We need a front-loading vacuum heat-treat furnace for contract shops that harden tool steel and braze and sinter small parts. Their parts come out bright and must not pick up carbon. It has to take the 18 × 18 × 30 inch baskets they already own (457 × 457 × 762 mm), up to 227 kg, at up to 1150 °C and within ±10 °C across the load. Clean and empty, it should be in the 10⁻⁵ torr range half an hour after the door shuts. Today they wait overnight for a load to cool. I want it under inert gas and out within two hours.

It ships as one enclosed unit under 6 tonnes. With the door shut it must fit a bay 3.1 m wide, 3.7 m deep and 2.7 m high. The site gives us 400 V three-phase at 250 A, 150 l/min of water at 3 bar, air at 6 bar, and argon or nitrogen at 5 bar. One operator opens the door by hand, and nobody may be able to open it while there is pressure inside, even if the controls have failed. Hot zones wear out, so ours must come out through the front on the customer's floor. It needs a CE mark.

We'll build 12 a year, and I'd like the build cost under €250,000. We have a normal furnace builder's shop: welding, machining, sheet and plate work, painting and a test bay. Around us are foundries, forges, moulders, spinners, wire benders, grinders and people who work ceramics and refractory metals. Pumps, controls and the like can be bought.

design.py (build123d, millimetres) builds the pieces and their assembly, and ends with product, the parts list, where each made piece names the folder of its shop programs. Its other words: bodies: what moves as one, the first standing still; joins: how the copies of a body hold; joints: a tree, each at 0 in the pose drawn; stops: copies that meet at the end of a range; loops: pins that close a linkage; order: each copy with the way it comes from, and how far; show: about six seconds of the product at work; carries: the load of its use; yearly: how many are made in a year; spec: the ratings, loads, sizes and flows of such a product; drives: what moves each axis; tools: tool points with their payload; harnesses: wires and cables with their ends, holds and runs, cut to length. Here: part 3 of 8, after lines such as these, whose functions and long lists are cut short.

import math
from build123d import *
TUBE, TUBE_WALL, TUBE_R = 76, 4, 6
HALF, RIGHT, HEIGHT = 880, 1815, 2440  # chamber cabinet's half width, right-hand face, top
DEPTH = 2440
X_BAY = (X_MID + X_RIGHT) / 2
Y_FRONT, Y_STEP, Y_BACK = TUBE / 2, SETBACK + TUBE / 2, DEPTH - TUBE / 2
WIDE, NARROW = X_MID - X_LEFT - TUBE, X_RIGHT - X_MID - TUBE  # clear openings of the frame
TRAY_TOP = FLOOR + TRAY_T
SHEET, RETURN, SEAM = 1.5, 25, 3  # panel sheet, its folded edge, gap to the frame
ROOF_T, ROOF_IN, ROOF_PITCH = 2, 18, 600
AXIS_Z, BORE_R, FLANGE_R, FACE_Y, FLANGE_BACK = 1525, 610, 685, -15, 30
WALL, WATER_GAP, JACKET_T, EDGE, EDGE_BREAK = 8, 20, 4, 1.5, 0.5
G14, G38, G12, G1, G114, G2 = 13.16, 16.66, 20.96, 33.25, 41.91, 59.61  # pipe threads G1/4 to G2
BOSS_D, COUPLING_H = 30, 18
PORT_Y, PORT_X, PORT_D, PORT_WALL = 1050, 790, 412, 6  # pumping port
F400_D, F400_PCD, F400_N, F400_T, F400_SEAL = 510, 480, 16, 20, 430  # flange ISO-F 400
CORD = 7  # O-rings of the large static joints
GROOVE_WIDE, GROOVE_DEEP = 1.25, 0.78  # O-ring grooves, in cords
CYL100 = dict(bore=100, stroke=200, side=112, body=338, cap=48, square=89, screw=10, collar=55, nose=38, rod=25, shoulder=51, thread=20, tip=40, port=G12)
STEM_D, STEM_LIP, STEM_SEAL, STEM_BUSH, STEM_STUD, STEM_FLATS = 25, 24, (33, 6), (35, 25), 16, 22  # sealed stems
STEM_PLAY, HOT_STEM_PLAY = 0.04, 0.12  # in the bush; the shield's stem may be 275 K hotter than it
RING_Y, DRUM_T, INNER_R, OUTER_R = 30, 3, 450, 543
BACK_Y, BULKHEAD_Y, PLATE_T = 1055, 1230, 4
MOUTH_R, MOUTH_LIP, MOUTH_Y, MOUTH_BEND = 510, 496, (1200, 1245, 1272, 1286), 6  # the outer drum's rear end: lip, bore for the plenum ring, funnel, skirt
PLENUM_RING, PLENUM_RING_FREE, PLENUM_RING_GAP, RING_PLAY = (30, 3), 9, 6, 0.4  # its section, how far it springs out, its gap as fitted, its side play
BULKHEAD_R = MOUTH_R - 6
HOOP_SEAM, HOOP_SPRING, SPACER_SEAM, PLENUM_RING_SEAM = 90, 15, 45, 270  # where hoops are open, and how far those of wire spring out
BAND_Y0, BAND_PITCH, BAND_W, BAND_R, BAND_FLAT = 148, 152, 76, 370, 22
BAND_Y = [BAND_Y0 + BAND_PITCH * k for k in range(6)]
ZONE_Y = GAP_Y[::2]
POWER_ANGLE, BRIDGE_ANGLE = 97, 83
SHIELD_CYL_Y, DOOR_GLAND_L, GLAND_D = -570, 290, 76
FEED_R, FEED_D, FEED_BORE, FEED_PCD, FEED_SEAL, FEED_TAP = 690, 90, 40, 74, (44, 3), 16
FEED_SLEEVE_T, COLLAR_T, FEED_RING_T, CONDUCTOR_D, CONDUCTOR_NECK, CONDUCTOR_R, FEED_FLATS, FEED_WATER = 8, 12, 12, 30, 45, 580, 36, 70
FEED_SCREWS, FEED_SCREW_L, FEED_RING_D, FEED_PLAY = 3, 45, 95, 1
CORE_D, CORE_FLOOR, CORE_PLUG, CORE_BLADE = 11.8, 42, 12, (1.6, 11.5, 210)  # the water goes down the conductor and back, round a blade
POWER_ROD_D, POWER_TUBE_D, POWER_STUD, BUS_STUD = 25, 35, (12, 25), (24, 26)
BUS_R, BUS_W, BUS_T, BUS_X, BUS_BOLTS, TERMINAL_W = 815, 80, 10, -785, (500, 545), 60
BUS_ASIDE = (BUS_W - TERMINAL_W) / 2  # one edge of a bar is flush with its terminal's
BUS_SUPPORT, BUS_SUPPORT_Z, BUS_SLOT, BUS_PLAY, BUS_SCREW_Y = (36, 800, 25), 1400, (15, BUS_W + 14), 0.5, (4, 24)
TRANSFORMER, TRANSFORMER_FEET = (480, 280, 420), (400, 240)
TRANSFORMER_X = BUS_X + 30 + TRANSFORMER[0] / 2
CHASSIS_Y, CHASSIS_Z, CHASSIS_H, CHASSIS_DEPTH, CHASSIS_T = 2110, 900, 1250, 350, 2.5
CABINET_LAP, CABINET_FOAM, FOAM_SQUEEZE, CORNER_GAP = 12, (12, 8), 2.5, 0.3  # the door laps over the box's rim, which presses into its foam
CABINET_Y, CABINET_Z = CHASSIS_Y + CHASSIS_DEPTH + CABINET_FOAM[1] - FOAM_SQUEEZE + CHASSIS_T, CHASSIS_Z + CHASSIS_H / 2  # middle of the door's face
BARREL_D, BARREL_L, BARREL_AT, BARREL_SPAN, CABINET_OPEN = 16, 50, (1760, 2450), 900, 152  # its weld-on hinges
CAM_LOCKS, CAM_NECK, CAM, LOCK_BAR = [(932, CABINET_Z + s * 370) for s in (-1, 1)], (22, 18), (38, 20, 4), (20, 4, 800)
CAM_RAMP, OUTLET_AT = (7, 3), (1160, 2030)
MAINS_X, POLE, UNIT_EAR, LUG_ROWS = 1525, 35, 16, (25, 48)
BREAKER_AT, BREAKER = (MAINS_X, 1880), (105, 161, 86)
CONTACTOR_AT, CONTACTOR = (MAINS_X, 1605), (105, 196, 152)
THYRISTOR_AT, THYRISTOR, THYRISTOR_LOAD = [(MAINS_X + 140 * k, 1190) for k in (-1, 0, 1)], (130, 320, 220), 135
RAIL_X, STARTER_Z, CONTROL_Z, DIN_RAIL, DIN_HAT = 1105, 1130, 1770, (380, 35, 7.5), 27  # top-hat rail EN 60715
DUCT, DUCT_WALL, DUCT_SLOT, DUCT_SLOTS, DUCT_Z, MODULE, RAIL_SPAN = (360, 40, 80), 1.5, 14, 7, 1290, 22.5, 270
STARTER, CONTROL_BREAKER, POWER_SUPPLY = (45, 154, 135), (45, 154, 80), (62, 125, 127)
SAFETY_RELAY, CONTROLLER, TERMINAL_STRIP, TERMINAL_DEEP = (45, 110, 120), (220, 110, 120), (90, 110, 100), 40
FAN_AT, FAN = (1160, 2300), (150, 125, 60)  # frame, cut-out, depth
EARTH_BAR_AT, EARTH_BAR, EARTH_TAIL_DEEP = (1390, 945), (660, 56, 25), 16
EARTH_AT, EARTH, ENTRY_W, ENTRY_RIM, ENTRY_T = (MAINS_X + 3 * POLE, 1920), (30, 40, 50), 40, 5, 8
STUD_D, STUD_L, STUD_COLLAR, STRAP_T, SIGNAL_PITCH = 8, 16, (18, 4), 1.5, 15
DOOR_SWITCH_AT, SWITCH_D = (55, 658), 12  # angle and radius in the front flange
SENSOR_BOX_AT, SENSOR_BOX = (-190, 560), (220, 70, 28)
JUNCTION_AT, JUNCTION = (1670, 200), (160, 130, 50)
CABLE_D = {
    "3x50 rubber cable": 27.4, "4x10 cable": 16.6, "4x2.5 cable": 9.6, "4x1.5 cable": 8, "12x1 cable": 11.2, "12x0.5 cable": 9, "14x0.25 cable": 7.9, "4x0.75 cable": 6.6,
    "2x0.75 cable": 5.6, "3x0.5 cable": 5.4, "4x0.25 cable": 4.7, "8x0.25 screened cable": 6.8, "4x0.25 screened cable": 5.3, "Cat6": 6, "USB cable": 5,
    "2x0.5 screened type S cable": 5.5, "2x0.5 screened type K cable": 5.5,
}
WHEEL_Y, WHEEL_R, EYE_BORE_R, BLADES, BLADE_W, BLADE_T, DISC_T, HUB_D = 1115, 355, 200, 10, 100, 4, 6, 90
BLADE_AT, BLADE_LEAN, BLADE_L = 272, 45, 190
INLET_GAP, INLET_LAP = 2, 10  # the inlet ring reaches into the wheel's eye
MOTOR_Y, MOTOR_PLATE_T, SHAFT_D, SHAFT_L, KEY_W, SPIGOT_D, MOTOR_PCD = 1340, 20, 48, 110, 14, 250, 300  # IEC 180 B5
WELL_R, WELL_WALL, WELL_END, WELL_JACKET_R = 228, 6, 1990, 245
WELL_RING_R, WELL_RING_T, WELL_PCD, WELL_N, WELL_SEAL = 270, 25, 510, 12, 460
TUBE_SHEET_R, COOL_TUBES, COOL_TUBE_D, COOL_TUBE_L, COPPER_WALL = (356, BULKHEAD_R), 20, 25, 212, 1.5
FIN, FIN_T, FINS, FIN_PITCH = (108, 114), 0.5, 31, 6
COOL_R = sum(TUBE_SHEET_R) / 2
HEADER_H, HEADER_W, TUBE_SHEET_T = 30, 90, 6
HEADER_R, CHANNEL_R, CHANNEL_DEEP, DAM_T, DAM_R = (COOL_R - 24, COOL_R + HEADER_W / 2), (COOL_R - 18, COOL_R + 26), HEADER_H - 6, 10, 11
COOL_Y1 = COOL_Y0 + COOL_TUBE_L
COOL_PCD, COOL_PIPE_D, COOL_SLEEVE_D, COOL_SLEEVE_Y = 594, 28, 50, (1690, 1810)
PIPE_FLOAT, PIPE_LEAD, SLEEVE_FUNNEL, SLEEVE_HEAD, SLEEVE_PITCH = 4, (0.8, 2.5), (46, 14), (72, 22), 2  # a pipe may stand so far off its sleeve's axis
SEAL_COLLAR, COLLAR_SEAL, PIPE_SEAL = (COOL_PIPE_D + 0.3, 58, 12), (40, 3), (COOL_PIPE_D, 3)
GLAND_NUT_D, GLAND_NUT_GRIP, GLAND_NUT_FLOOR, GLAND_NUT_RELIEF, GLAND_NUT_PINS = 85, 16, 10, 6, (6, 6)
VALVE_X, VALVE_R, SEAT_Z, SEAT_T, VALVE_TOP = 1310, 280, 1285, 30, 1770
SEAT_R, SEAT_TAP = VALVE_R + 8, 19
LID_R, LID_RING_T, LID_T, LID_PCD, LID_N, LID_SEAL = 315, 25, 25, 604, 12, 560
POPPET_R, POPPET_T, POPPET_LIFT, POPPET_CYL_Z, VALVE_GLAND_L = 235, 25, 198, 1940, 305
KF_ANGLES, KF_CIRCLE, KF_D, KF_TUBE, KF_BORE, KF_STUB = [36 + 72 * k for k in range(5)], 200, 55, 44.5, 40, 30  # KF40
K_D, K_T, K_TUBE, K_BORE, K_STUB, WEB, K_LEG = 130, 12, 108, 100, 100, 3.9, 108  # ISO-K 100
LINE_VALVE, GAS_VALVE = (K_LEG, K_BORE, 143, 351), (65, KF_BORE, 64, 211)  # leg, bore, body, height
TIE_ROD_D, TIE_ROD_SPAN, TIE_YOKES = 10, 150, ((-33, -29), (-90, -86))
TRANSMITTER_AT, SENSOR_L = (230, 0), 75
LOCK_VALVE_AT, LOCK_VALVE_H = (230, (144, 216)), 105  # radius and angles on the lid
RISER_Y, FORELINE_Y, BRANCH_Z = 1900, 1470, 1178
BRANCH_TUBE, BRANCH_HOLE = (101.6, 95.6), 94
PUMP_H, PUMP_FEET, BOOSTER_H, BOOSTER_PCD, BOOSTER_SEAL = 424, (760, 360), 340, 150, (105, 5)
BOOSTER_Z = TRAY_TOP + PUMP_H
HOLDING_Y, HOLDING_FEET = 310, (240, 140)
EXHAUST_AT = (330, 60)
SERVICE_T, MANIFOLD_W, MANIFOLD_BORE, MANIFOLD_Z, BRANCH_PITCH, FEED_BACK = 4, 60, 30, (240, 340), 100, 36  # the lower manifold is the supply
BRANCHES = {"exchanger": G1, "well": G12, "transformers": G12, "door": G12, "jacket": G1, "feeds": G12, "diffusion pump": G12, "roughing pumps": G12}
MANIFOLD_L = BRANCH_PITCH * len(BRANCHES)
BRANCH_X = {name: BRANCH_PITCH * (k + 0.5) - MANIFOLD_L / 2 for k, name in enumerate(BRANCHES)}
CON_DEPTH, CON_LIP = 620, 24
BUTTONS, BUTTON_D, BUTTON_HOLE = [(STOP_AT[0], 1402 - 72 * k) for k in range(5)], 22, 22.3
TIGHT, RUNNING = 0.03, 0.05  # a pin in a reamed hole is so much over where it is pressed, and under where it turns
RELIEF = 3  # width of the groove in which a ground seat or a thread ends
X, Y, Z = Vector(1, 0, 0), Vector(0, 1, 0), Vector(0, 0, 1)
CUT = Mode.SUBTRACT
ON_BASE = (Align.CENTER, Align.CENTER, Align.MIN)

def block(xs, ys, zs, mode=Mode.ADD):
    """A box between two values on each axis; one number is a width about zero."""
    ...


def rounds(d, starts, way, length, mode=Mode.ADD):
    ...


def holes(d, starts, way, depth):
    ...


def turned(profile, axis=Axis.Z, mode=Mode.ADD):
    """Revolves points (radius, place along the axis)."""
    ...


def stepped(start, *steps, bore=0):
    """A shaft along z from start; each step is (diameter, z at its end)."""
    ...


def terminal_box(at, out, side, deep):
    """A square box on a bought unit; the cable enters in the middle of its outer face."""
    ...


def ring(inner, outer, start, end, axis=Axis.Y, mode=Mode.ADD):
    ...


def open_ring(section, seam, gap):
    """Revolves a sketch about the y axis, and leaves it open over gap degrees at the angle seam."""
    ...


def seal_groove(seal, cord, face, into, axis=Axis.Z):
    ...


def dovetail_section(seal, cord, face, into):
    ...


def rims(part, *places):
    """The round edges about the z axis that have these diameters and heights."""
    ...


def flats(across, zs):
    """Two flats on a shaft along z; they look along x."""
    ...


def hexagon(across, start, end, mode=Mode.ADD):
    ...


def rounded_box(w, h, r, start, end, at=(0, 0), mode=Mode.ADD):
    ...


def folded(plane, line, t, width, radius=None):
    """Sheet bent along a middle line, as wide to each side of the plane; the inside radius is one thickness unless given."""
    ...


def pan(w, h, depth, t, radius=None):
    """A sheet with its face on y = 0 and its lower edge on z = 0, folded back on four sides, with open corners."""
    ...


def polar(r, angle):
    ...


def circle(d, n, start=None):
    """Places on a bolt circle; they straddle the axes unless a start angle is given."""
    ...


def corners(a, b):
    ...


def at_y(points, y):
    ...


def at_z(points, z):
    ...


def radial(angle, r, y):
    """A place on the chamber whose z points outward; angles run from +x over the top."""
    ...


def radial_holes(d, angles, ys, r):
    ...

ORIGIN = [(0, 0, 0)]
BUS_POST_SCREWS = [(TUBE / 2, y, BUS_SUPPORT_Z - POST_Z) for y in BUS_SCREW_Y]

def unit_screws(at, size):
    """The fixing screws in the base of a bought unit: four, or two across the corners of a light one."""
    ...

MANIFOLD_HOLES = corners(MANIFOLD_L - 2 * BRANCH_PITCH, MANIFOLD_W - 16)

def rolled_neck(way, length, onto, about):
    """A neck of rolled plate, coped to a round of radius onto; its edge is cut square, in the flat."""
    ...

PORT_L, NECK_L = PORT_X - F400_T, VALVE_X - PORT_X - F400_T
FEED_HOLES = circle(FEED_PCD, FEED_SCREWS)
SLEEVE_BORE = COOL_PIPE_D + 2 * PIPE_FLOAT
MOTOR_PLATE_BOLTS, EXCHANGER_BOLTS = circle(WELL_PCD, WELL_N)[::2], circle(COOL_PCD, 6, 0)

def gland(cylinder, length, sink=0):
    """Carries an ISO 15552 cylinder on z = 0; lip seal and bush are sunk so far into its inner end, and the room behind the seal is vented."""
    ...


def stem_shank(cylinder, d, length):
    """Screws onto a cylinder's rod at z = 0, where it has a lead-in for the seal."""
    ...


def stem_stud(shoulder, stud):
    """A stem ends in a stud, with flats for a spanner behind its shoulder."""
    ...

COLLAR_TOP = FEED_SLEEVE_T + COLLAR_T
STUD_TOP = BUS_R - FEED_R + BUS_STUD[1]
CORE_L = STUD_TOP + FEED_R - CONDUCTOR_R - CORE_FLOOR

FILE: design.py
def make_conductor():
    inner, top, (stud, long) = CONDUCTOR_R - FEED_R, BUS_R - FEED_R, BUS_STUD
    with BuildPart() as conductor:
        stepped(inner, (CONDUCTOR_D, FEED_SLEEVE_T), (58, COLLAR_TOP), (CONDUCTOR_NECK, top), (stud - 4.5, top + 2 * RELIEF), (stud, top + long))
        chamfer(rims(conductor, (stud, top + long), (CONDUCTOR_D, inner)), 2)
        holes(POWER_STUD[0], [(0, 0, inner)], Z, POWER_STUD[1] + 4)
        flats(FEED_FLATS, (FEED_WATER - 18, FEED_WATER + 18))
        holes(G14, [(-FEED_FLATS / 2, 0, FEED_WATER)], X, FEED_FLATS)  # ports G1/4, outside the vacuum
        holes(CORE_D, [(0, 0, STUD_TOP)], -Z, CORE_L)
        holes(G14, [(0, 0, STUD_TOP)], -Z, CORE_PLUG + RELIEF)
    return conductor.part


def make_feed_baffle():
    t, wide, long = CORE_BLADE
    with BuildPart() as plug:  # its blade stands between the two ports
        stepped(-CORE_PLUG, (G14, 0))
        block(t, wide, (-long, -CORE_PLUG))
        hexagon(6, -6, 0, CUT)
    return plug.part


def make_feed_ring():
    with BuildPart() as clamp:
        stepped(0, (FEED_RING_D, FEED_RING_T), bore=CONDUCTOR_NECK + 0.5)
        holes(9, at_z(FEED_HOLES, 0), Z, FEED_RING_T)
    return clamp.part


BUS_END = radial(POWER_ANGLE, BUS_R + BUS_T / 2, 0) * Pos(32, 0, 0)
BUS_KNEE = BUS_END.position.Z - (BUS_END.position.X - BUS_X + BUS_T / 2) * math.tan(math.radians(POWER_ANGLE - 90))
BUS_LINE = [(BUS_END.position.X, BUS_END.position.Z), *((BUS_X - BUS_T / 2, z) for z in (BUS_KNEE, BUS_BOLTS[0] - 22 - AXIS_Z))]
BUS_BEND, BUS_HOLES = 2 * BUS_T, [(BUS_X, z - AXIS_Z) for z in BUS_BOLTS]


def bus_bar(holes_y):
    with BuildPart() as bar:
        folded(Plane.XZ, BUS_LINE, BUS_T, BUS_W, BUS_BEND)
        radial_holes(BUS_STUD[0] + 1, [POWER_ANGLE], [holes_y], BUS_R)
        holes(13.5, at_y(BUS_HOLES, holes_y), -X, BUS_T)
    return bar.part


def make_bus_bar():
    return bus_bar(-BUS_ASIDE)


def make_third_bus_bar():
    return bus_bar(BUS_ASIDE)  # it passes in front of the saddle rail


BUS_Y = [y + (-BUS_ASIDE if y == BAND_Y[2] else BUS_ASIDE) for y in BAND_Y]
BUS_SLOTS = [(BUS_X + HALF - TUBE + BUS_PLAY - BUS_SLOT[0] / 2, y - ZONE_Y[1]) for y in BUS_Y]
BUS_SUPPORT_HOLES = [(BUS_SUPPORT[0], Y_STEP + y - ZONE_Y[1], 0) for _, y, _ in BUS_POST_SCREWS]


def make_bus_support():
    wide, long, t = BUS_SUPPORT
    with BuildPart() as support:  # keeps the bars apart and off the frame
        block((0, wide), long, t)
        with BuildSketch():
            with Locations(*BUS_SLOTS):
                SlotOverall(*BUS_SLOT[::-1], rotation=90)
        extrude(amount=t, both=True, mode=CUT)
        holes(6.6, BUS_SUPPORT_HOLES, -X, wide)
    return support.part


TERMINALS = [(BUS_X - TRANSFORMER_X, s * BAND_PITCH / 2, z - TRAY_TOP) for s in (-1, 1) for z in BUS_BOLTS]


def hose_tails(bore, *ports):
    """Barbs for push-on hose; a port is the root of one and the way it points."""
    for at, out in ports:
        rounds(bore + 8, [at], -out, 25)
        rounds(bore + 1, [at], out, 2 * bore)


TRANSFORMER_WATER = [((TRANSFORMER[0] / 2 - 10, s * 35, 250), X) for s in (1, -1)]
PRIMARY = (TRANSFORMER[0] / 2, 0, 370), X


def make_transformer():
    long, wide, high = TRANSFORMER
    with BuildPart() as unit:
        block(long - 40, 130, (10, high))  # core
        for s in (-1, 1):
            block((s * (long / 2 - 70), s * (long / 2 - 10)), wide, (0, 15))
            rounded_box(200, wide - 70, 50, 90, high - 90, (s * 110, 0))  # coils
            block((TERMINALS[0][0], -140), ((s * BAND_PITCH - TERMINAL_W) / 2, (s * BAND_PITCH + TERMINAL_W) / 2), (TERMINALS[0][2] - 22, TERMINALS[1][2] + 22))
        holes(11, at_z(corners(*TRANSFORMER_FEET), 0), Z, 15)
        holes(12, TERMINALS, X, 30)
        hose_tails(13, *TRANSFORMER_WATER)
        terminal_box(*PRIMARY, 90, 30)
    return unit.part


def slot_x(k):
    """Units on the rails stand in line with the ducts' slots."""
    return RAIL_X + MODULE * k


GEAR_Y = CHASSIS_Y + CHASSIS_T
DUCT_RISE = 2 * DUCT_SLOTS * MODULE
DUCTS = [(RAIL_X, DUCT_Z, 0), (RAIL_X, DUCT_Z + DUCT_RISE, 0), (RAIL_X - (DUCT[0] + DUCT[1]) / 2, DUCT_Z + DUCT_RISE / 2, 90)]
DIN_RAILS = [(RAIL_X, z, 0) for z in (STARTER_Z, CONTROL_Z)]
MOTORS = {  # starter, its slot, cable, amps
    "Holding pump": ("Holding starter-1", -1, "4x1.5 cable", 1.1), "Diffusion pump": ("Pump starter-1", 1, "4x2.5 cable", 13), "Mechanical pump": ("Pump starter-2", 3, "4x2.5 cable", 11),
    "Booster": ("Pump starter-3", 5, "4x1.5 cable", 4.7), "Blower": ("Blower starter-1", 7, "4x10 cable", 35),
}
SLOTS = {"Power supply": -6, "Control breaker": -3, "Safety relay": -7, "Controller": -1, "Terminal strip": 6}
HEATER_CABLE, PROBE_CABLE, GAUGE_CABLE, SENSOR_CABLE = "3x50 rubber cable", "2x0.5 screened type S cable", "4x0.25 screened cable", "4x0.25 cable"
ZONES, LOADS = ["zone 1", "zone 2", "zone 3"], ["load 1", "load 2", "survey"]
SIGNALS = {  # the cables that leave the top of each unit
    "Safety relay": {"door": SENSOR_CABLE, "stop": "4x0.75 cable"},
    "Controller": {"valves": "12x0.5 cable", "flow": "14x0.25 cable", **dict.fromkeys(ZONES, PROBE_CABLE), **dict.fromkeys(LOADS, "2x0.5 screened type K cable"), "clamp switch": "3x0.5 cable",
                   "clamps": SENSOR_CABLE, "poppet": SENSOR_CABLE, "pressure": GAUGE_CABLE, "foreline": GAUGE_CABLE, "panel": "8x0.25 screened cable", "network": "Cat6"},
    "Terminal strip": {"console": "12x1 cable"},
}
SIGNAL_CABLE = {name: kind for cables in SIGNALS.values() for name, kind in cables.items()} | {"limit": PROBE_CABLE, "pirani": GAUGE_CABLE, "cold cathode": GAUGE_CABLE}
SIGNAL_X = {name: slot_x(SLOTS[unit]) + SIGNAL_PITCH * (k - (len(cables) - 1) / 2) for unit, cables in SIGNALS.items() for k, name in enumerate(cables)}
TO_CONSOLE = ("pirani", "cold cathode", "limit", "network", "stop", "panel", "console")
PHASES = {"L1": -POLE, "L2": 0, "L3": POLE}
BOX_FLOOR, BOX_TOP = Pos(0, GEAR_Y, CHASSIS_Z) * Rot(180, 0, 0), Pos(0, GEAR_Y, CHASSIS_Z + CHASSIS_H)
ENTRIES = {  # the walls' outer faces, and x and diameter of each cable
    "Mains entry": ([BOX_TOP * Pos(MAINS_X, TERMINAL_DEEP), Pos(MAINS_X, GEAR_Y + TERMINAL_DEEP, HEIGHT + ROOF_T)], {**{net: (x, 17.5) for net, x in PHASES.items()}, "PE": (2 * POLE, 15)}),
    "Heater entry": ([BOX_FLOOR * Pos(MAINS_X, -THYRISTOR_LOAD)], {zone: (x - MAINS_X, CABLE_D[HEATER_CABLE]) for zone, (x, _) in zip(ZONES, THYRISTOR_AT)}),
    "Motor entry": ([BOX_FLOOR * Pos(RAIL_X, -TERMINAL_DEEP)], {name: (MODULE * k, CABLE_D[kind]) for name, (_, k, kind, _) in MOTORS.items()}),
    "Signal entry": ([BOX_TOP * Pos(RAIL_X, TERMINAL_DEEP)], {name: (x - RAIL_X, CABLE_D[SIGNAL_CABLE[name]]) for name, x in SIGNAL_X.items()}),
    "Console entry": ([Pos(1100, CON_DEPTH, 1650) * Rot(90, 0, 0)], {name: (21 * k, CABLE_D[SIGNAL_CABLE[name]]) for k, name in enumerate(TO_CONSOLE)}),
}
SCREWED_UNITS = [*((at, THYRISTOR) for at in THYRISTOR_AT), (BREAKER_AT, BREAKER), (CONTACTOR_AT, CONTACTOR), (EARTH_BAR_AT, EARTH_BAR)]
GEAR_SCREWS = [
    *((x + u, z - v) for (x, z), size in SCREWED_UNITS for u, v in unit_screws((0, 0), size)),
    *((x + u, z + v) for x, z, turn in DIN_RAILS + DUCTS for u, v in circle(RAIL_SPAN, 2, turn)),
]
BOX_SCREWS = [(x - X_BAY, z - CHASSIS_Z) for x, z in GEAR_SCREWS]


def entry_span(name, spare=0):
    xs = [x for x, _ in ENTRIES[name][1].values()]
    return min(xs) - ENTRY_W / 2 - spare, max(xs) + ENTRY_W / 2 + spare


def entry_openings(origin, *names, spare=0):
    for name in names:
        with Locations(*[origin.inverse() * place for place in ENTRIES[name][0]]):
            block(entry_span(name, spare), ENTRY_W + 2 * spare, 4 * CHASSIS_T, CUT)


def snap_in(xs, w, deep):
    """The neck of a unit that snaps into a sheet from z = 0, with a barb along each side."""
    block(xs, w, (-deep, 0))
    block(xs, w + 1, (-CHASSIS_T - 2, -CHASSIS_T))


def cable_entry(name):
    with BuildPart() as plate:
        block(entry_span(name, ENTRY_RIM), ENTRY_W + 2 * ENTRY_RIM, (0, 3))
        snap_in(entry_span(name), ENTRY_W, ENTRY_T)
        for x, d in ENTRIES[name][1].values():
            holes(d + 0.2, [(x, 0, -ENTRY_T)], Z, 2 * ENTRY_T)
    return plate.part


def filter_grille(deep):
    frame, neck, _ = FAN
    rounded_box(frame, frame, 4, 0, 6)
    snap_in(neck, neck, deep)
    with Locations((0, 0, 3)):
        with GridLocations(0, 10, 1, 11):
            Box(neck - 10, 6, 6, mode=CUT)


def make_filter_fan():
    _, neck, deep = FAN
    with BuildPart() as fan:
        filter_grille(deep)
        ring(22, neck / 2 - 5, -deep, 0, Axis.Z, CUT)
    return fan.part


def make_outlet_filter():
    with BuildPart() as outlet:
        filter_grille(20)
        block(FAN[1] - 10, FAN[1] - 10, (-20, 0), CUT)  # room for the mat
    return outlet.part

def make_switchgear_box():
    edge, walls = CHASSIS_T + CORNER_GAP, (3 * CHASSIS_T, CHASSIS_DEPTH)
    with BuildPart() as box:
        pan(NARROW, CHASSIS_H, CHASSIS_DEPTH, CHASSIS_T)
        for s, z in ((-1, 0), (1, CHASSIS_H - CHASSIS_T)):  # the walls meet edge to edge, and the corners are welded tight
            block((s * NARROW / 2, s * (NARROW / 2 - CHASSIS_T)), walls, (edge, CHASSIS_H - edge))
            block(NARROW - 2 * edge, walls, (z, z + CHASSIS_T))
        holes(5, at_y(BOX_SCREWS, 0), Y, CHASSIS_T)
        entry_openings(Pos(X_BAY, CHASSIS_Y, CHASSIS_Z), "Mains entry", "Heater entry", "Motor entry", "Signal entry")
        with Locations((FAN_AT[0] - X_BAY, FAN_AT[1] - CHASSIS_Y)):
            Box(FAN[1], FAN[1], 4 * CHASSIS_T, mode=CUT)
    return box.part


CABINET_DOOR = (NARROW + 2 * CABINET_LAP, CHASSIS_H + 2 * CABINET_LAP)


def on_cabinet(at):
    return X_BAY - at[0], 0, at[1] - CHASSIS_Z + CABINET_LAP


def make_cabinet_door():
    with BuildPart() as door:
        pan(*CABINET_DOOR, RETURN, CHASSIS_T)
        holes(BUTTON_HOLE, [on_cabinet(BREAKER_AT)], Y, CHASSIS_T)
        for side, places in ((CAM_NECK[0], CAM_LOCKS), (FAN[1], [OUTLET_AT])):
            with Locations(*map(on_cabinet, places)):
                Box(side, 4 * CHASSIS_T, side, mode=CUT)
    return door.part


def make_cabinet_gasket():
    wide, high = CABINET_FOAM
    with BuildPart() as gasket:
        block(NARROW - CHASSIS_T + wide, (-high, 0), CHASSIS_H - CHASSIS_T + wide)
        block(NARROW - CHASSIS_T - wide, (-high, 0), CHASSIS_H - CHASSIS_T - wide, CUT)
    return gasket.part


def make_cabinet_hinge_pintle():
    with BuildPart() as half:
        stepped(-BARREL_L, (BARREL_D, 0), (9.9, BARREL_L + 0.2), (13, BARREL_L + 3))
        block(BARREL_D / 2, (DEPTH - BARREL_AT[1], 0), (-BARREL_L, -1))
    return half.part


def make_cabinet_hinge_barrel():
    with BuildPart() as half:
        stepped(0, (BARREL_D, BARREL_L))
        block((X_BAY + CABINET_DOOR[0] / 2 - BARREL_AT[0], 0), BARREL_D / 2, (1, BARREL_L))
        holes(10, ORIGIN, Z, BARREL_L)
    return half.part


def make_cabinet_lock():
    side, deep = CAM_NECK
    with BuildPart() as housing:
        stepped(0, (36, 4))
        snap_in(side, side, deep)
        holes(14.1, [(0, 0, -deep)], Z, 2 * deep)
        block((-2, 10), (-2, 10), (-deep, 3 - deep), CUT)  # leaves the cam's lug a quarter of a turn
    return housing.part


def make_cabinet_lock_cam():
    (long, wide, t), deep = CAM, CAM_NECK[1]
    with BuildPart() as cam:
        stepped(-deep - t, (wide, -deep), (14, 4))
        block((0, 9.6), 4, (-deep, 2.8 - deep))
        with BuildSketch(Plane.YZ) as tongue:  # its ramps draw the door onto the gasket
            half = [(wide / 2, -deep - t), (wide / 2, -deep - CAM_RAMP[1]), (wide / 2 - CAM_RAMP[0], -deep)]
            Polygon(*half, *((-y, z) for y, z in half[::-1]), align=None)
        extrude(tongue.sketch, -long)
        block(8, 8, (-4, 4), CUT)  # for a square key
    return cam.part


def make_lock_bar():
    wide, t, long = LOCK_BAR
    with BuildPart() as bar:  # on the box's wall; the cams turn behind it
        block((0, wide), (0, t), long)
    return bar.part


UNIT_BASE = 6


def unit_base(size):
    """The fixing plate of a bought unit, on z = 0."""
    block(size[0], size[1], (0, UNIT_BASE))
    holes(5.5, at_z(unit_screws((0, 0), size), 0), Z, UNIT_BASE)


def switchgear(size, poles=3):
    unit_base(size)
    block(size[0], size[1] - 2 * UNIT_EAR, (0, 0.7 * size[2]))
    block(size[0], size[1] - 80, (0, size[2]))
    holes(10, [((k + 0.5) * size[0] / poles - size[0] / 2, s * (size[1] / 2 - 28), 0.7 * size[2]) for k in range(poles) for s in (-1, 1)], -Z, 14)  # key holes in the terminals' shrouds


def make_main_breaker():
    with BuildPart() as unit:
        switchgear(BREAKER)
        block(8, 8, (0, CABINET_Y - 8 - GEAR_Y))  # shaft to the handle, which lets go of it only at off
    return unit.part


def make_main_handle():
    with BuildPart() as handle:
        rounded_box(76, 76, 8, 0, 8)
        stepped(-20, (BUTTON_D, 0), (56, 18))
        block(10, 10, (-20, -5), CUT)
        rounded_box(18, 80, 8, 18, 40)
    return handle.part


def make_heater_contactor():
    with BuildPart() as unit:
        switchgear(CONTACTOR)
    return unit.part


def make_thyristor_unit():
    with BuildPart() as unit:
        switchgear(THYRISTOR)
    return unit.part


def make_din_rail():
    long, wide, high = DIN_RAIL
    with BuildPart() as rail:
        block(long, DIN_HAT, (0, high))
        block(long, wide, (high - 1, high))
        block(long, DIN_HAT - 2, (1, high), CUT)
        holes(5.5, at_z(circle(RAIL_SPAN, 2, 0), 0), Z, 1)
    return rail.part


def make_wire_duct():
    long, wide, high = DUCT
    with BuildPart() as duct:
        block(long, wide, (0, high))
        block(long, wide - 2 * DUCT_WALL, (DUCT_WALL, high), CUT)
        for k in range(-DUCT_SLOTS, DUCT_SLOTS + 1):
            with Locations((MODULE * k, 0, 10)):
                Box(DUCT_SLOT * (1 + (abs(k) == DUCT_SLOTS)), wide, high - 16, align=ON_BASE, mode=CUT)
        holes(5.5, at_z(circle(RAIL_SPAN, 2, 0), 0), Z, DUCT_WALL)
    return duct.part


COMB_PINS = [(15 * k, -STARTER[1] / 2, 25) for k in (-1, 0, 1)]


def rail_unit(size, poles):
    """A unit that snaps on a top-hat rail, with a row of screw terminals above and below."""
    (wide, high, deep), (_, rail, lip) = size, DIN_RAIL
    with BuildPart() as unit:
        block(wide, high, (lip - 4, 0.7 * deep))
        block(wide, high - 50, (lip, deep))
        block(wide, rail, (lip - 1, lip), CUT)
        block(wide, rail - 1.4, (0, lip), CUT)
        holes(0.5 * wide / poles, [((k + 0.5) * wide / poles - wide / 2, s * (high / 2 - 12), 0.7 * deep) for k in range(poles) for s in (-1, 1)], -Z, 10)
        if high == STARTER[1]:
            holes(5, COMB_PINS, Y, 12)
    return unit.part


COMB_SLOTS = [SLOTS["Control breaker"], *(k for _, k, _, _ in MOTORS.values())]
COMB_FEED = (MODULE * (COMB_SLOTS[-1] + 1) + 16, -STARTER[1] / 2 - 20, TERMINAL_DEEP), -Y


def make_comb_bar():
    top, (x, y, z) = -STARTER[1] / 2, COMB_FEED[0]
    with BuildPart() as comb:
        block((MODULE * (COMB_SLOTS[0] - 1), x), (top - 14, top), (15, 35))
        block((x - 12, x + 12), (y, top + 20), (z - 27, z + 27))
        rounds(5, [(MODULE * k + u, v, w) for k in COMB_SLOTS for u, v, w in COMB_PINS], Y, 12)
    return comb.part


def make_earth_terminal():
    with BuildPart() as terminal:
        block(*EARTH[:2], (0, EARTH[2]))
        hexagon(8, EARTH[2] - 8, EARTH[2], CUT)  # its screw
    return terminal.part


EARTH_TAILS = {  # copy, x, mm2
    **{name: (starter, slot_x(k), float(kind.split()[0][2:])) for name, (starter, k, kind, _) in MOTORS.items()},
    **{zone.title(): (f"Thyristor unit-{k}", x, 25) for k, (zone, (x, _)) in enumerate(zip(ZONES, THYRISTOR_AT), 1)},
}


def make_earth_bar():
    with BuildPart() as bar:
        unit_base(EARTH_BAR)
        block(EARTH_BAR[0], EARTH_BAR[1] - 2 * UNIT_EAR, (0, EARTH_BAR[2]))
        holes(8, [(x - EARTH_BAR_AT[0], 0, EARTH_BAR[2]) for _, x, _ in EARTH_TAILS.values()], -Z, 3)  # a screw to each wire
    return bar.part


def make_earth_stud():
    with BuildPart() as stud:
        stepped(0, STUD_COLLAR, (STUD_D, STUD_COLLAR[1] + STUD_L))
    return stud.part


def make_door_switch():
    with BuildPart() as switch:
        stepped(FACE_Y + 0.5 - FLANGE_BACK, (SWITCH_D, 25))
        hexagon(17, 0, 4)
    return switch.part


SENSOR_SOCKETS = [((20 * (k - 4.5), 0, SENSOR_BOX[2]), Z) for k in range(10)]


def make_sensor_box():
    with BuildPart() as box:
        unit_base(SENSOR_BOX)
        block(SENSOR_BOX[0], SENSOR_BOX[1] - 2 * UNIT_EAR, (0, SENSOR_BOX[2] - 3))
        rounds(12, [at for at, _ in SENSOR_SOCKETS], -Z, 3)
    return box.part


def make_console_terminals():
    with BuildPart() as unit:
        unit_base(JUNCTION)
        block(JUNCTION[0], JUNCTION[1] - 2 * UNIT_EAR, (0, JUNCTION[2]))
        holes(3.5, [(6 * (k - 11.5), 35, JUNCTION[2]) for k in range(24)], -Z, 10)
    return unit.part


# ======== Gas cooling

WELL_VENTS, WELL_VENT_D, BOOM_HOLES = circle(400, 4, 0), 20, circle(390, 4)
PILOT_R, PILOT_L = (212, WELL_R - WELL_WALL - 0.2), 6


def make_motor_plate():
    with BuildPart() as plate:  # takes an IEC 180 B5 flange
        ring(SPIGOT_D / 2, WELL_RING_R, -MOTOR_PLATE_T, 0)
        ring(*PILOT_R, 0, PILOT_L)  # centres it in the well ring, and bears it while the bolts are started
        chamfer(plate.edges().filter_by(GeomType.CIRCLE).group_by(Axis.Y)[-1].sort_by(SortBy.RADIUS)[-1], EDGE)
        holes(16, at_y(circle(MOTOR_PCD, 4), 0), -Y, MOTOR_PLATE_T)
        holes(16, at_y(BOOM_HOLES, 0), -Y, MOTOR_PLATE_T)  # for the boom that carries plate and motor through the door
        holes(13.5, at_y(MOTOR_PLATE_BOLTS, 0), -Y, MOTOR_PLATE_T)
        holes(WELL_VENT_D, at_y(WELL_VENTS, 0), -Y, MOTOR_PLATE_T)  # the well is pumped through these
    return plate.part


def make_blower_motor():
    with BuildPart() as motor:
        stepped(-590, (300, -540), (320, -80), (252, -15), (350, 0), (SPIGOT_D - 0.04, 5))
        with Locations((0, 0, -320)):
            with PolarLocations(165, 24):
                Box(25, 6, 420)
        holes(18.5, at_z(circle(MOTOR_PCD, 4), 0), -Z, 15)
        holes(SHAFT_D + 0.1, [(0, 0, 5)], -Z, 560)
    return motor.part


def make_blower_shaft():
    with BuildPart() as shaft:
        stepped(-555, (SHAFT_D, SHAFT_L))
        block((0, SHAFT_D / 2 + 3.5), KEY_W, (8, SHAFT_L - 5))
        holes(16, [(0, 0, SHAFT_L)], -Z, 36)
    return shaft.part


HUB_Y = WHEEL_Y + DISC_T
HUB_SEAT = MOTOR_Y - SHAFT_L - HUB_Y
HUB_END, HUB_SPIGOT, HUB_CLEAR, KEYWAY_TO = HUB_SEAT + SHAFT_L - 10, 80, 58, SHAFT_D / 2 + 3.8


def make_wheel_hub():
    with BuildPart() as hub:  # keyed hub 48
        stepped(-DISC_T, (HUB_SPIGOT - 0.2, 0), (HUB_D, HUB_END), bore=SHAFT_D)
        holes(HUB_CLEAR, [(0, 0, HUB_SEAT)], -Z, HUB_END)
        chamfer(rims(hub, (SHAFT_D, HUB_END), (HUB_D, HUB_END)), 1.5)
        block((0, KEYWAY_TO), KEY_W, (HUB_SEAT, HUB_END), CUT)
    return hub.part


def make_hub_plug():
    with BuildPart() as plug:  # welded into the hub; it stops on the shaft's end
        stepped(-DISC_T - 10, (HUB_CLEAR + 8, -DISC_T), (HUB_CLEAR - 0.1, DISC_T), (SHAFT_D - 8, HUB_SEAT), bore=17.5)
    return plug.part


def make_wheel_disc():
    return bush(HUB_SPIGOT, 2 * WHEEL_R, DISC_T)


def make_wheel_shroud():
    return bush(2 * EYE_BORE_R, 2 * WHEEL_R, BLADE_T)


def make_wheel_blade():
    with BuildPart() as blade:
        block(BLADE_L, BLADE_T, (0, BLADE_W))
    return blade.part


BULKHEAD_SCREWS = circle(2 * COOL_R + HEADER_W - 18, 4)
INLET_R, INLET_Y = EYE_BORE_R - INLET_GAP, HUB_Y + BLADE_W + BLADE_T - INLET_LAP - BULKHEAD_Y
PLENUM_RING_R, RING_GROOVE = MOUTH_R - RUNNING - PLENUM_RING[0] / 2, PLENUM_RING[1] + RING_PLAY
HEADER_FLANGE = (RING_GROOVE - HEADER_H, RING_GROOVE + PLATE_T - HEADER_H)


def make_bulkhead():
    with BuildPart() as plate:
        ring(INLET_R, BULKHEAD_R, 0, PLATE_T)
        holes(9, at_y(BULKHEAD_SCREWS, 0), Y, PLATE_T)
    return plate.part


def make_inlet_ring():
    with BuildPart() as inlet:
        ring(INLET_R - DRUM_T, INLET_R, INLET_Y, PLATE_T)
    return inlet.part


def make_plenum_ring():
    with BuildPart() as seal:  # a piston ring: it springs out into the drum's mouth, and follows it between bulkhead and header
        with BuildSketch(mode=Mode.PRIVATE) as section:
            with Locations((PLENUM_RING_R, 0)):
                Rectangle(*PLENUM_RING)
        open_ring(section.sketch, PLENUM_RING_SEAM, math.degrees(PLENUM_RING_GAP / PLENUM_RING_R))
    return seal.part


def tube_plate(inner, t):
    ring(inner, TUBE_SHEET_R[1], 0, t)
    holes(COOL_TUBE_D + 0.2, at_y(circle(2 * COOL_R, COOL_TUBES), 0), Y, t)


def make_front_tube_sheet():
    with BuildPart() as sheet:
        tube_plate(TUBE_SHEET_R[0], TUBE_SHEET_T)
    return sheet.part


def make_rear_tube_sheet():
    with BuildPart() as sheet:
        tube_plate(WELL_RING_R + 5, TUBE_SHEET_T)
        holes(11, at_y(EXCHANGER_BOLTS, 0), Y, TUBE_SHEET_T)
    return sheet.part


def make_finned_tube():
    bare = (COOL_TUBE_L - FINS * FIN_PITCH) / 2
    with BuildPart() as tube:  # it is expanded into the fins' collars, which set their pitch
        stepped(0, (COOL_TUBE_D, bare), (COOL_TUBE_D + 2 * FIN_T, COOL_TUBE_L - bare), (COOL_TUBE_D, COOL_TUBE_L))
        with Locations(*[(0, 0, bare + FIN_PITCH * (k + 0.5)) for k in range(FINS)]):
            Box(*FIN, FIN_T)
        holes(COOL_TUBE_D - 2 * COPPER_WALL, ORIGIN, Z, COOL_TUBE_L)
    return tube.part


def make_front_header():
    with BuildPart() as channel:
        ring(*HEADER_R, -HEADER_H, 0)
        ring(HEADER_R[1], BULKHEAD_R, *HEADER_FLANGE)  # the gas presses the plenum ring against it
        ring(*CHANNEL_R, -CHANNEL_DEEP, 0, mode=CUT)
        holes(8, at_y(BULKHEAD_SCREWS, -HEADER_H), Y, 16)
    return channel.part


def make_rear_header():
    with BuildPart() as channel:
        ring(*HEADER_R, 0, HEADER_H)
        with BuildSketch(Plane.XZ) as rooms:
            Circle(CHANNEL_R[1])
            Circle(CHANNEL_R[0], mode=CUT)
            Rectangle(2 * HEADER_R[1], DAM_T, mode=CUT)  # dams: the water runs forward in the lower tubes, and back in the upper
            fillet(rooms.vertices(), DAM_R)
        extrude(amount=-CHANNEL_DEEP, mode=CUT)
        holes(COOL_PIPE_D + 0.2, [(0, 0, s * COOL_R) for s in (-1, 1)], Y, HEADER_H)
    return channel.part


COOL_PIPE_Y = COOL_Y1 + CHANNEL_DEEP
COOL_PIPE_L = COOL_SLEEVE_Y[1] + 60 - COOL_PIPE_Y


def make_cooling_pipe():
    r, (side, long) = COOL_PIPE_D / 2, PIPE_LEAD
    with BuildPart() as pipe:  # its end is tapered to enter the O-ring
        turned([(r - COPPER_WALL, 0), (r, 0), (r, COOL_PIPE_L - long), (r - side, COOL_PIPE_L), (r - COPPER_WALL, COOL_PIPE_L)])
    return pipe.part


PIPE_GROOVE = (COOL_PIPE_D + 2 * GROOVE_DEEP * PIPE_SEAL[1], [(SEAL_COLLAR[2] + s * GROOVE_WIDE * PIPE_SEAL[1]) / 2 for s in (-1, 1)])


def make_seal_collar():
    (bore, d, long), (floor, zs) = SEAL_COLLAR, PIPE_GROOVE
    with BuildPart() as collar:  # centres itself on the pipe, and is then clamped on the sleeve's face
        stepped(0, (d, long), bore=bore)
        ring(bore / 2, floor / 2, *zs, Axis.Z, CUT)
    return collar.part


GLAND_NUT_HOLES = at_z(circle(GLAND_NUT_D, 4), SEAL_COLLAR[2] + GLAND_NUT_FLOOR / 2)


def make_gland_nut():
    thread, floor = SLEEVE_HEAD[0], SEAL_COLLAR[2]
    with BuildPart() as nut:  # M72 x 2, for a pin spanner
        stepped(-GLAND_NUT_GRIP, (GLAND_NUT_D, floor + GLAND_NUT_FLOOR), bore=SLEEVE_BORE + 2)
        holes(thread, [(0, 0, floor)], -Z, floor + GLAND_NUT_GRIP)
        holes(thread + 0.5, [(0, 0, floor)], -Z, GLAND_NUT_RELIEF)
        for u, v, z in GLAND_NUT_HOLES:
            holes(GLAND_NUT_PINS[0], [(u, v, z)], (-u, -v, 0), GLAND_NUT_PINS[1])
    return nut.part


# ======== Vacuum system


def make_valve_body():
    with BuildPart() as body:
        stepped(SEAT_Z - AXIS_Z, (2 * VALVE_R, VALVE_TOP - AXIS_Z), bore=2 * (VALVE_R - PORT_WALL))
        holes(PORT_D, ORIGIN, -X, LID_R)
        holes(K_TUBE, ORIGIN, Y, LID_R)
    return body.part


def make_valve_neck():
    return rolled_neck(-X, NECK_L, VALVE_R - PORT_WALL, Z)


ROUGHING_Y = (VALVE_R - 2 * PORT_WALL, RISER_Y - K_LEG - WEB - K_STUB - PORT_Y)


def make_roughing_pipe():
    with BuildPart() as tube:
        ring(K_BORE / 2, K_TUBE / 2, *ROUGHING_Y)
    return tube.part


def make_neck_flange():
    with BuildPart() as flange:  # ISO-F 400
        stepped(0, (F400_D, F400_T), bore=PORT_D - 2 * PORT_WALL)
        holes(14, at_z(circle(F400_PCD, F400_N), 0), Z, F400_T)
    return flange.part


def make_valve_seat():
    with BuildPart() as seat:  # its underside is an ISO-F 400 face for the diffusion pump
        stepped(-SEAT_T, (2 * SEAT_R, 0), bore=PORT_D - 2 * PORT_WALL)
        seal_groove(F400_SEAL, CORD, -SEAT_T, 1)
        holes(12, at_z(circle(F400_PCD, F400_N), -SEAT_T), Z, SEAT_TAP)
    return seat.part


def make_lid_ring():
    with BuildPart() as flange:
        stepped(-LID_RING_T, (2 * LID_R, 0), bore=2 * (VALVE_R - PORT_WALL))
        seal_groove(LID_SEAL, CORD, 0, -1)
        holes(12, at_z(circle(LID_PCD, LID_N), 0), -Z, LID_RING_T)
    return flange.part


LID_PORTS, LID_EYES = [polar(KF_CIRCLE, a) for a in KF_ANGLES], circle(LID_PCD, 2, 0)
LID_TAPS = [TRANSMITTER_AT, *(polar(LOCK_VALVE_AT[0], a) for a in LOCK_VALVE_AT[1])]


def make_valve_lid():
    with BuildPart() as lid:
        stepped(0, (2 * LID_R, LID_T), bore=GLAND_D)
        holes(13.5, at_z(circle(LID_PCD, LID_N), 0), Z, LID_T)
        holes(KF_BORE, at_z(LID_PORTS, 0), Z, LID_T)
        holes(12, at_z(LID_EYES, 0), Z, LID_T)  # for eye bolts, which also jack it off
        holes(G14, at_z(LID_TAPS, 0), Z, LID_T)  # ports G1/4
    return lid.part


def make_valve_gland():
    return gland(CYL100, VALVE_GLAND_L)


POPPET_STEM_Z = POPPET_CYL_Z - CYL100["shoulder"] - POPPET_LIFT
POPPET_BOSS, POPPET_THREAD = POPPET_T + 20, 26
POPPET_STEM = (CYL100, POPPET_STEM_Z - SEAT_Z - POPPET_BOSS, POPPET_THREAD - 4)
POPPET_BACK = [(POPPET_R, 15), (40, POPPET_T), (30, POPPET_BOSS)]


def make_poppet_stem():
    cylinder, length, stud = POPPET_STEM
    with BuildPart() as rod:
        stem_shank(cylinder, STEM_D - STEM_PLAY, length)
        stem_stud(length, stud)
    return rod.part


def make_poppet():
    with BuildPart() as disc:
        turned([(0, 0), (POPPET_R, 0), *POPPET_BACK, (0, POPPET_BOSS)])
        turned(dovetail_section(F400_SEAL, CORD, 0, 1), mode=CUT)
        holes(STEM_STUD, [(0, 0, POPPET_BOSS)], -Z, POPPET_THREAD)
    return disc.part


def k_flange(place, length):
    """An ISO-K 100 flange whose face looks along the place's z, with a tube behind it."""
    with BuildPart(mode=Mode.PRIVATE) as flange:
        stepped(-length, (K_TUBE, -K_T), (K_D, 0), bore=K_BORE)
        holes(102, ORIGIN, -Z, 4.5)
    add(place * flange.part)


def kf_flange(place, length):
    """A KF40 flange, likewise."""
    with BuildPart(mode=Mode.PRIVATE) as flange:
        turned([(KF_BORE / 2, -length), (KF_TUBE / 2, -length), (KF_TUBE / 2, -4.4), (KF_D / 2, -3), (KF_D / 2, 0), (20.6, 0), (20.6, -2.5), (KF_BORE / 2, -2.5)])
    add(place * flange.part)


DOWN, TO_REAR, TO_FRONT, TO_RIGHT, TO_LEFT = Rot(180, 0, 0), Rot(-90, 0, 0), Rot(90, 0, 0), Rot(0, 90, 0), Rot(0, -90, 0)
RISER_Z = (BOOSTER_Z + BOOSTER_H + WEB, AXIS_Z - K_LEG - WEB)
BRANCH_L = RISER_Y - FORELINE_Y - K_LEG - WEB - K_STUB


def make_riser():
    with BuildPart() as tube:
        stepped(RISER_Z[0] + K_STUB - BRANCH_Z, (K_TUBE, RISER_Z[1] - K_STUB - BRANCH_Z), bore=K_BORE)
        holes(BRANCH_HOLE, ORIGIN, -Y, K_TUBE)
    return tube.part


def make_foreline_pipe():
    with BuildPart() as tube:
        rounds(BRANCH_TUBE[0], ORIGIN, -Y, BRANCH_L)
        holes(BRANCH_TUBE[1], ORIGIN, -Y, BRANCH_L)
        Cylinder(K_TUBE / 2, 2 * K_TUBE, mode=CUT)  # coped to the riser
    return tube.part


def make_weld_flange():
    with BuildPart() as flange:
        k_flange(Pos(), K_STUB)
    return flange.part


def make_pipe_bellows():
    with BuildPart() as bellows:
        k_flange(Pos(), K_STUB)
        for k in range(6):
            ring(K_TUBE / 2 - 1, K_TUBE / 2 + 9, -40 - 9 * k, -35 - 9 * k, Axis.Z)
        for zs in TIE_YOKES:
            block(TIE_ROD_SPAN + 2 * TIE_ROD_D, 3 * TIE_ROD_D, zs)
        rounds(TIE_ROD_D, at_z(circle(TIE_ROD_SPAN, 2, 0), TIE_YOKES[0][0]), -Z, TIE_YOKES[0][0] - TIE_YOKES[1][1])  # they keep the air's thrust off the riser
        holes(K_BORE, ORIGIN, -Z, K_STUB)
    return bellows.part


def make_kf_stub():
    with BuildPart() as stub:
        kf_flange(Pos(), KF_STUB)
    return stub.part


def centring_ring(lip, bore, outside):
    with BuildPart() as seal:
        stepped(-2, (lip, 0), (outside, WEB), (lip, WEB + 2), bore=bore)
    return seal.part


def make_claw_clamp():
    with BuildPart() as claw:
        block((K_D / 2 - 7, K_D / 2 + 15), 24, (-K_T - 10, WEB + K_T + 10))
        block((0, K_D / 2), 24, (-K_T, WEB + K_T), CUT)
        rounds(13, [(K_D / 2 + 7.5, 0, WEB + K_T + 10)], Z, 6)
    return claw.part


def make_kf_clamp_half():
    with BuildPart() as half:
        turned([(24, -7), (34, -7), (34, WEB + 7), (24, WEB + 7), (24, WEB + 3.94), (KF_D / 2, WEB + 3), (KF_D / 2, -3), (24, -3.94)])
        block(80, (0.5, 40), 40, Mode.INTERSECT)
        for s in (-1, 1):
            block((s * 32, s * 44), (0.5, 8), (-4, WEB + 4))
    return half.part


def pilot_port(leg, bore, d, high):
    return (d / 2 + 15, 0, high - 30), X


def gas_port(place, length):
    """A boss with a port G1."""
    with BuildPart(mode=Mode.PRIVATE) as boss:
        stepped(-length, (KF_TUBE, 0), bore=G1)
    add(place * boss.part)


def angle_valve(flange, side_port, leg, bore, d, high):
    """Seat port down on z = 0, side port toward +x, air cylinder on top."""
    with BuildPart() as valve:
        flange(DOWN, leg - bore / 2)
        side_port(Pos(leg, 0, leg) * TO_RIGHT, leg - bore / 4)
        stepped(leg - bore / 2 - 8, (d, high - 6))
        rounds(15, pilot_port(leg, bore, d, high)[:1], -X, 20)
        holes(d - 5, [(0, 0, leg - bore / 2 - 5)], Z, bore + 10)
        holes(bore, ORIGIN, Z, leg)
        holes(bore if side_port == flange else G1, [(0, 0, leg)], X, leg)
        holes(10.1, [(0, 0, leg)], Z, high)
    return valve.part


def valve_disc(leg, bore, d, high):
    """Its spring holds it on the seat; air lifts it by half the bore."""
    seat = leg - bore / 2 - 5
    with BuildPart() as disc:
        stepped(seat, ((bore + d) / 2, seat + 5), (20, leg + 5), (10, high))
    return disc.part


def make_line_valve():
    return angle_valve(k_flange, k_flange, *LINE_VALVE)


def make_gas_valve():
    return angle_valve(kf_flange, gas_port, *GAS_VALVE)


def kf_unit(*steps):
    with BuildPart() as unit:
        kf_flange(DOWN, 20)
        stepped(20, *steps)
    return unit.part


def make_pirani_gauge():
    return kf_unit((46, 40), (58, 105))


def make_cold_cathode_gauge():
    return kf_unit((66, 75), (58, 135))


def screwed_sensor(d):
    with BuildPart() as sensor:
        stepped(-12, (G14, 0), (16, 20), (d, SENSOR_L))
        hexagon(22, 0, 10)
    return sensor.part


def make_pressure_transmitter():
    return screwed_sensor(27)


LOCK_VALVE_PORTS = [((0, s * 11, LOCK_VALVE_H), Z) for s in (1, -1)]


def make_door_lock_valve():
    with BuildPart() as valve:  # the chamber's pressure on its diaphragm shuts and vents the line that opens the clamps
        stepped(-12, (G14, 0), (16, 20), (80, 45), (44, LOCK_VALVE_H - 15))
        hexagon(22, 0, 10)
        rounds(15, [at for at, _ in LOCK_VALVE_PORTS], -Z, 15)
    return valve.part


def make_foreline_gauge():
    return screwed_sensor(40)


def make_relief_valve():
    return kf_unit((60, 60), (42, 130), (20, 150))


def make_viewport():
    return kf_unit((50, 28))


PUMP_FACE = SEAT_Z - SEAT_T
FORELINE_Z = BRANCH_Z - K_LEG - WEB
COIL_WATER = [((*polar(228, 135), z), Vector(polar(1, 135))) for z in (-124, -604)]  # the coldest water goes to the inlet end
PUMP_WATER, BOOSTER_WATER = [((60, 160, 120), Y), ((260, 160, 320), Y)], [((x, 160, BOOSTER_H / 2), Y) for x in (200, 60)]
HOLDING_PORT, HOLDING_INLET = ((-90, FORELINE_Y - PORT_Y, -790), -X), ((-190, 0, 230), Z)
FORELINE_TAP = (-90, FORELINE_Y - PORT_Y, -330)
PUMP_TERMINALS = {"Holding pump": ((180, 95, 110), Y), "Diffusion pump": ((-240, 60, -970), Y), "Mechanical pump": ((-280, 55, 318), Y), "Booster": ((-230, 165, BOOSTER_H / 2), Y)}


def make_diffusion_pump():
    arm, top = FORELINE_Y - PORT_Y, FORELINE_Z - PUMP_FACE
    with BuildPart() as pump:  # inlet ISO-F 400 on z = 0, foreline ISO-K 100
        stepped(-1030, (440, -900), (410, -F400_T), (F400_D, 0))
        for k in range(9):
            ring(204, 217, -130 - 60 * k, -118 - 60 * k, Axis.Z)  # cooling coil
        rounds(K_TUBE + 10, [(0, 0, -740)], Y, arm)
        rounds(150, [(0, arm, -820)], Z, 820 + top - 60)
        k_flange(Pos(0, arm, top), 60)
        rounds(BOSS_D, [FORELINE_TAP], X, BOSS_D)
        holes(G14, [FORELINE_TAP], X, K_BORE / 2)  # gauge port G1/4
        holes(400, ORIGIN, -Z, 890)
        stepped(-890, (260, -620), (190, -430), (120, -250), (70, -90), (130, -70))  # jet stack and cold cap
        holes(K_BORE, [(0, arm, -740)], -Y, arm - 150)
        holes(K_BORE, [(0, arm, top)], -Z, 800 + top)
        holes(14, at_z(circle(F400_PCD, F400_N), 0), -Z, F400_T)
        terminal_box(*PUMP_TERMINALS["Diffusion pump"], 80, 120)
        hose_tails(13, *COIL_WATER)
        hose_tails(25, HOLDING_PORT)
    return pump.part


def make_mechanical_pump():
    with BuildPart() as pump:
        rounded_box(PUMP_FEET[0] + 60, PUMP_FEET[1] + 40, 10, 0, 15)
        rounded_box(520, 300, 30, 15, PUMP_H - 50, (160, 0))  # stator and oil box
        rounds(260, [(-100, 0, 175)], -X, 350)  # motor
        terminal_box(*PUMP_TERMINALS["Mechanical pump"], 80, 110)
        block((-400, -160), 200, (15, 90))
        stepped(PUMP_H - 50, (120, PUMP_H - 20), (180, PUMP_H))
        rounds(80, [(*EXHAUST_AT, PUMP_H)], -Z, 50)
        holes(G2, [(*EXHAUST_AT, PUMP_H)], -Z, 50)  # exhaust G2
        hose_tails(13, *PUMP_WATER)
        rounds(40, [(420, 0, 140)], X, 8)  # oil glass
        holes(90, [(0, 0, PUMP_H)], -Z, 100)
        seal_groove(*BOOSTER_SEAL, PUMP_H, -1)
        holes(10, at_z(circle(BOOSTER_PCD, 4), PUMP_H), -Z, 20)
        holes(11, at_z(corners(*PUMP_FEET), 0), Z, 15)
    return pump.part


def make_booster():
    middle = BOOSTER_H / 2
    with BuildPart() as pump:
        with BuildSketch(Plane.YZ.offset(-170)):
            with Locations((0, middle)):
                SlotOverall(300, 210)
        extrude(amount=420)
        rounds(185, [(-170, 45, middle)], -X, 240)  # motor
        terminal_box(*PUMP_TERMINALS["Booster"], 70, 50)
        stepped(0, (180, 15), (K_TUBE, middle))
        k_flange(Pos(0, 0, BOOSTER_H), middle)
        hose_tails(13, *BOOSTER_WATER)
        holes(90, ORIGIN, Z, BOOSTER_H)
        holes(11, at_z(circle(BOOSTER_PCD, 4), 0), Z, 15)
    return pump.part


def make_holding_pump():
    with BuildPart() as pump:
        rounded_box(HOLDING_FEET[0] + 40, 160, 6, 0, 8)
        rounded_box(240, 120, 15, 8, 215, (-120, 0))
        rounds(124, [(0, 0, 110)], X, 240)
        terminal_box(*PUMP_TERMINALS["Holding pump"], 60, 50)
        hose_tails(25, HOLDING_INLET)
        rounds(70, [(-90, 0, 215)], Z, 110)  # mist filter on the exhaust
        holes(6.6, at_z(corners(*HOLDING_FEET), 0), Z, 8)
    return pump.part


EXHAUST_L = HEIGHT + ROOF_T - BOOSTER_Z


def make_exhaust_pipe():
    with BuildPart() as pipe:
        stepped(-20, (G2, 0), (60.3, EXHAUST_L), bore=53)
    return pipe.part


# ======== Water, air and argon


def branch_ports(port):
    return [(BRANCH_X[name], -MANIFOLD_W, 0) for name in BRANCHES if BRANCHES[name] == port]


MANIFOLD_END = (MANIFOLD_L / 2, -MANIFOLD_W / 2, 0)

def make_water_manifold():
    with BuildPart() as manifold:
        block(MANIFOLD_L, (-MANIFOLD_W, 0), MANIFOLD_W)
        with Locations(Plane(MANIFOLD_END, x_dir=-Y, z_dir=-X)):
            Cylinder(MANIFOLD_BORE / 2, MANIFOLD_L - 25, align=ON_BASE, mode=CUT)
        holes(G1, [MANIFOLD_END], -X, 18)
        holes(G114, ORIGIN, -Y, FEED_BACK)  # port G1 1/4, for the plant's water
        for port in (G12, G1):
            holes(port, branch_ports(port), Y, MANIFOLD_W / 2)
        holes(6, at_y(MANIFOLD_HOLES, 0), -Y, 14)
    return manifold.part


def make_manifold_plug():
    with BuildPart() as plug:
        stepped(-14, (G1, 0), (39, 5))
        hexagon(17, -6, 5, CUT)
    return plug.part
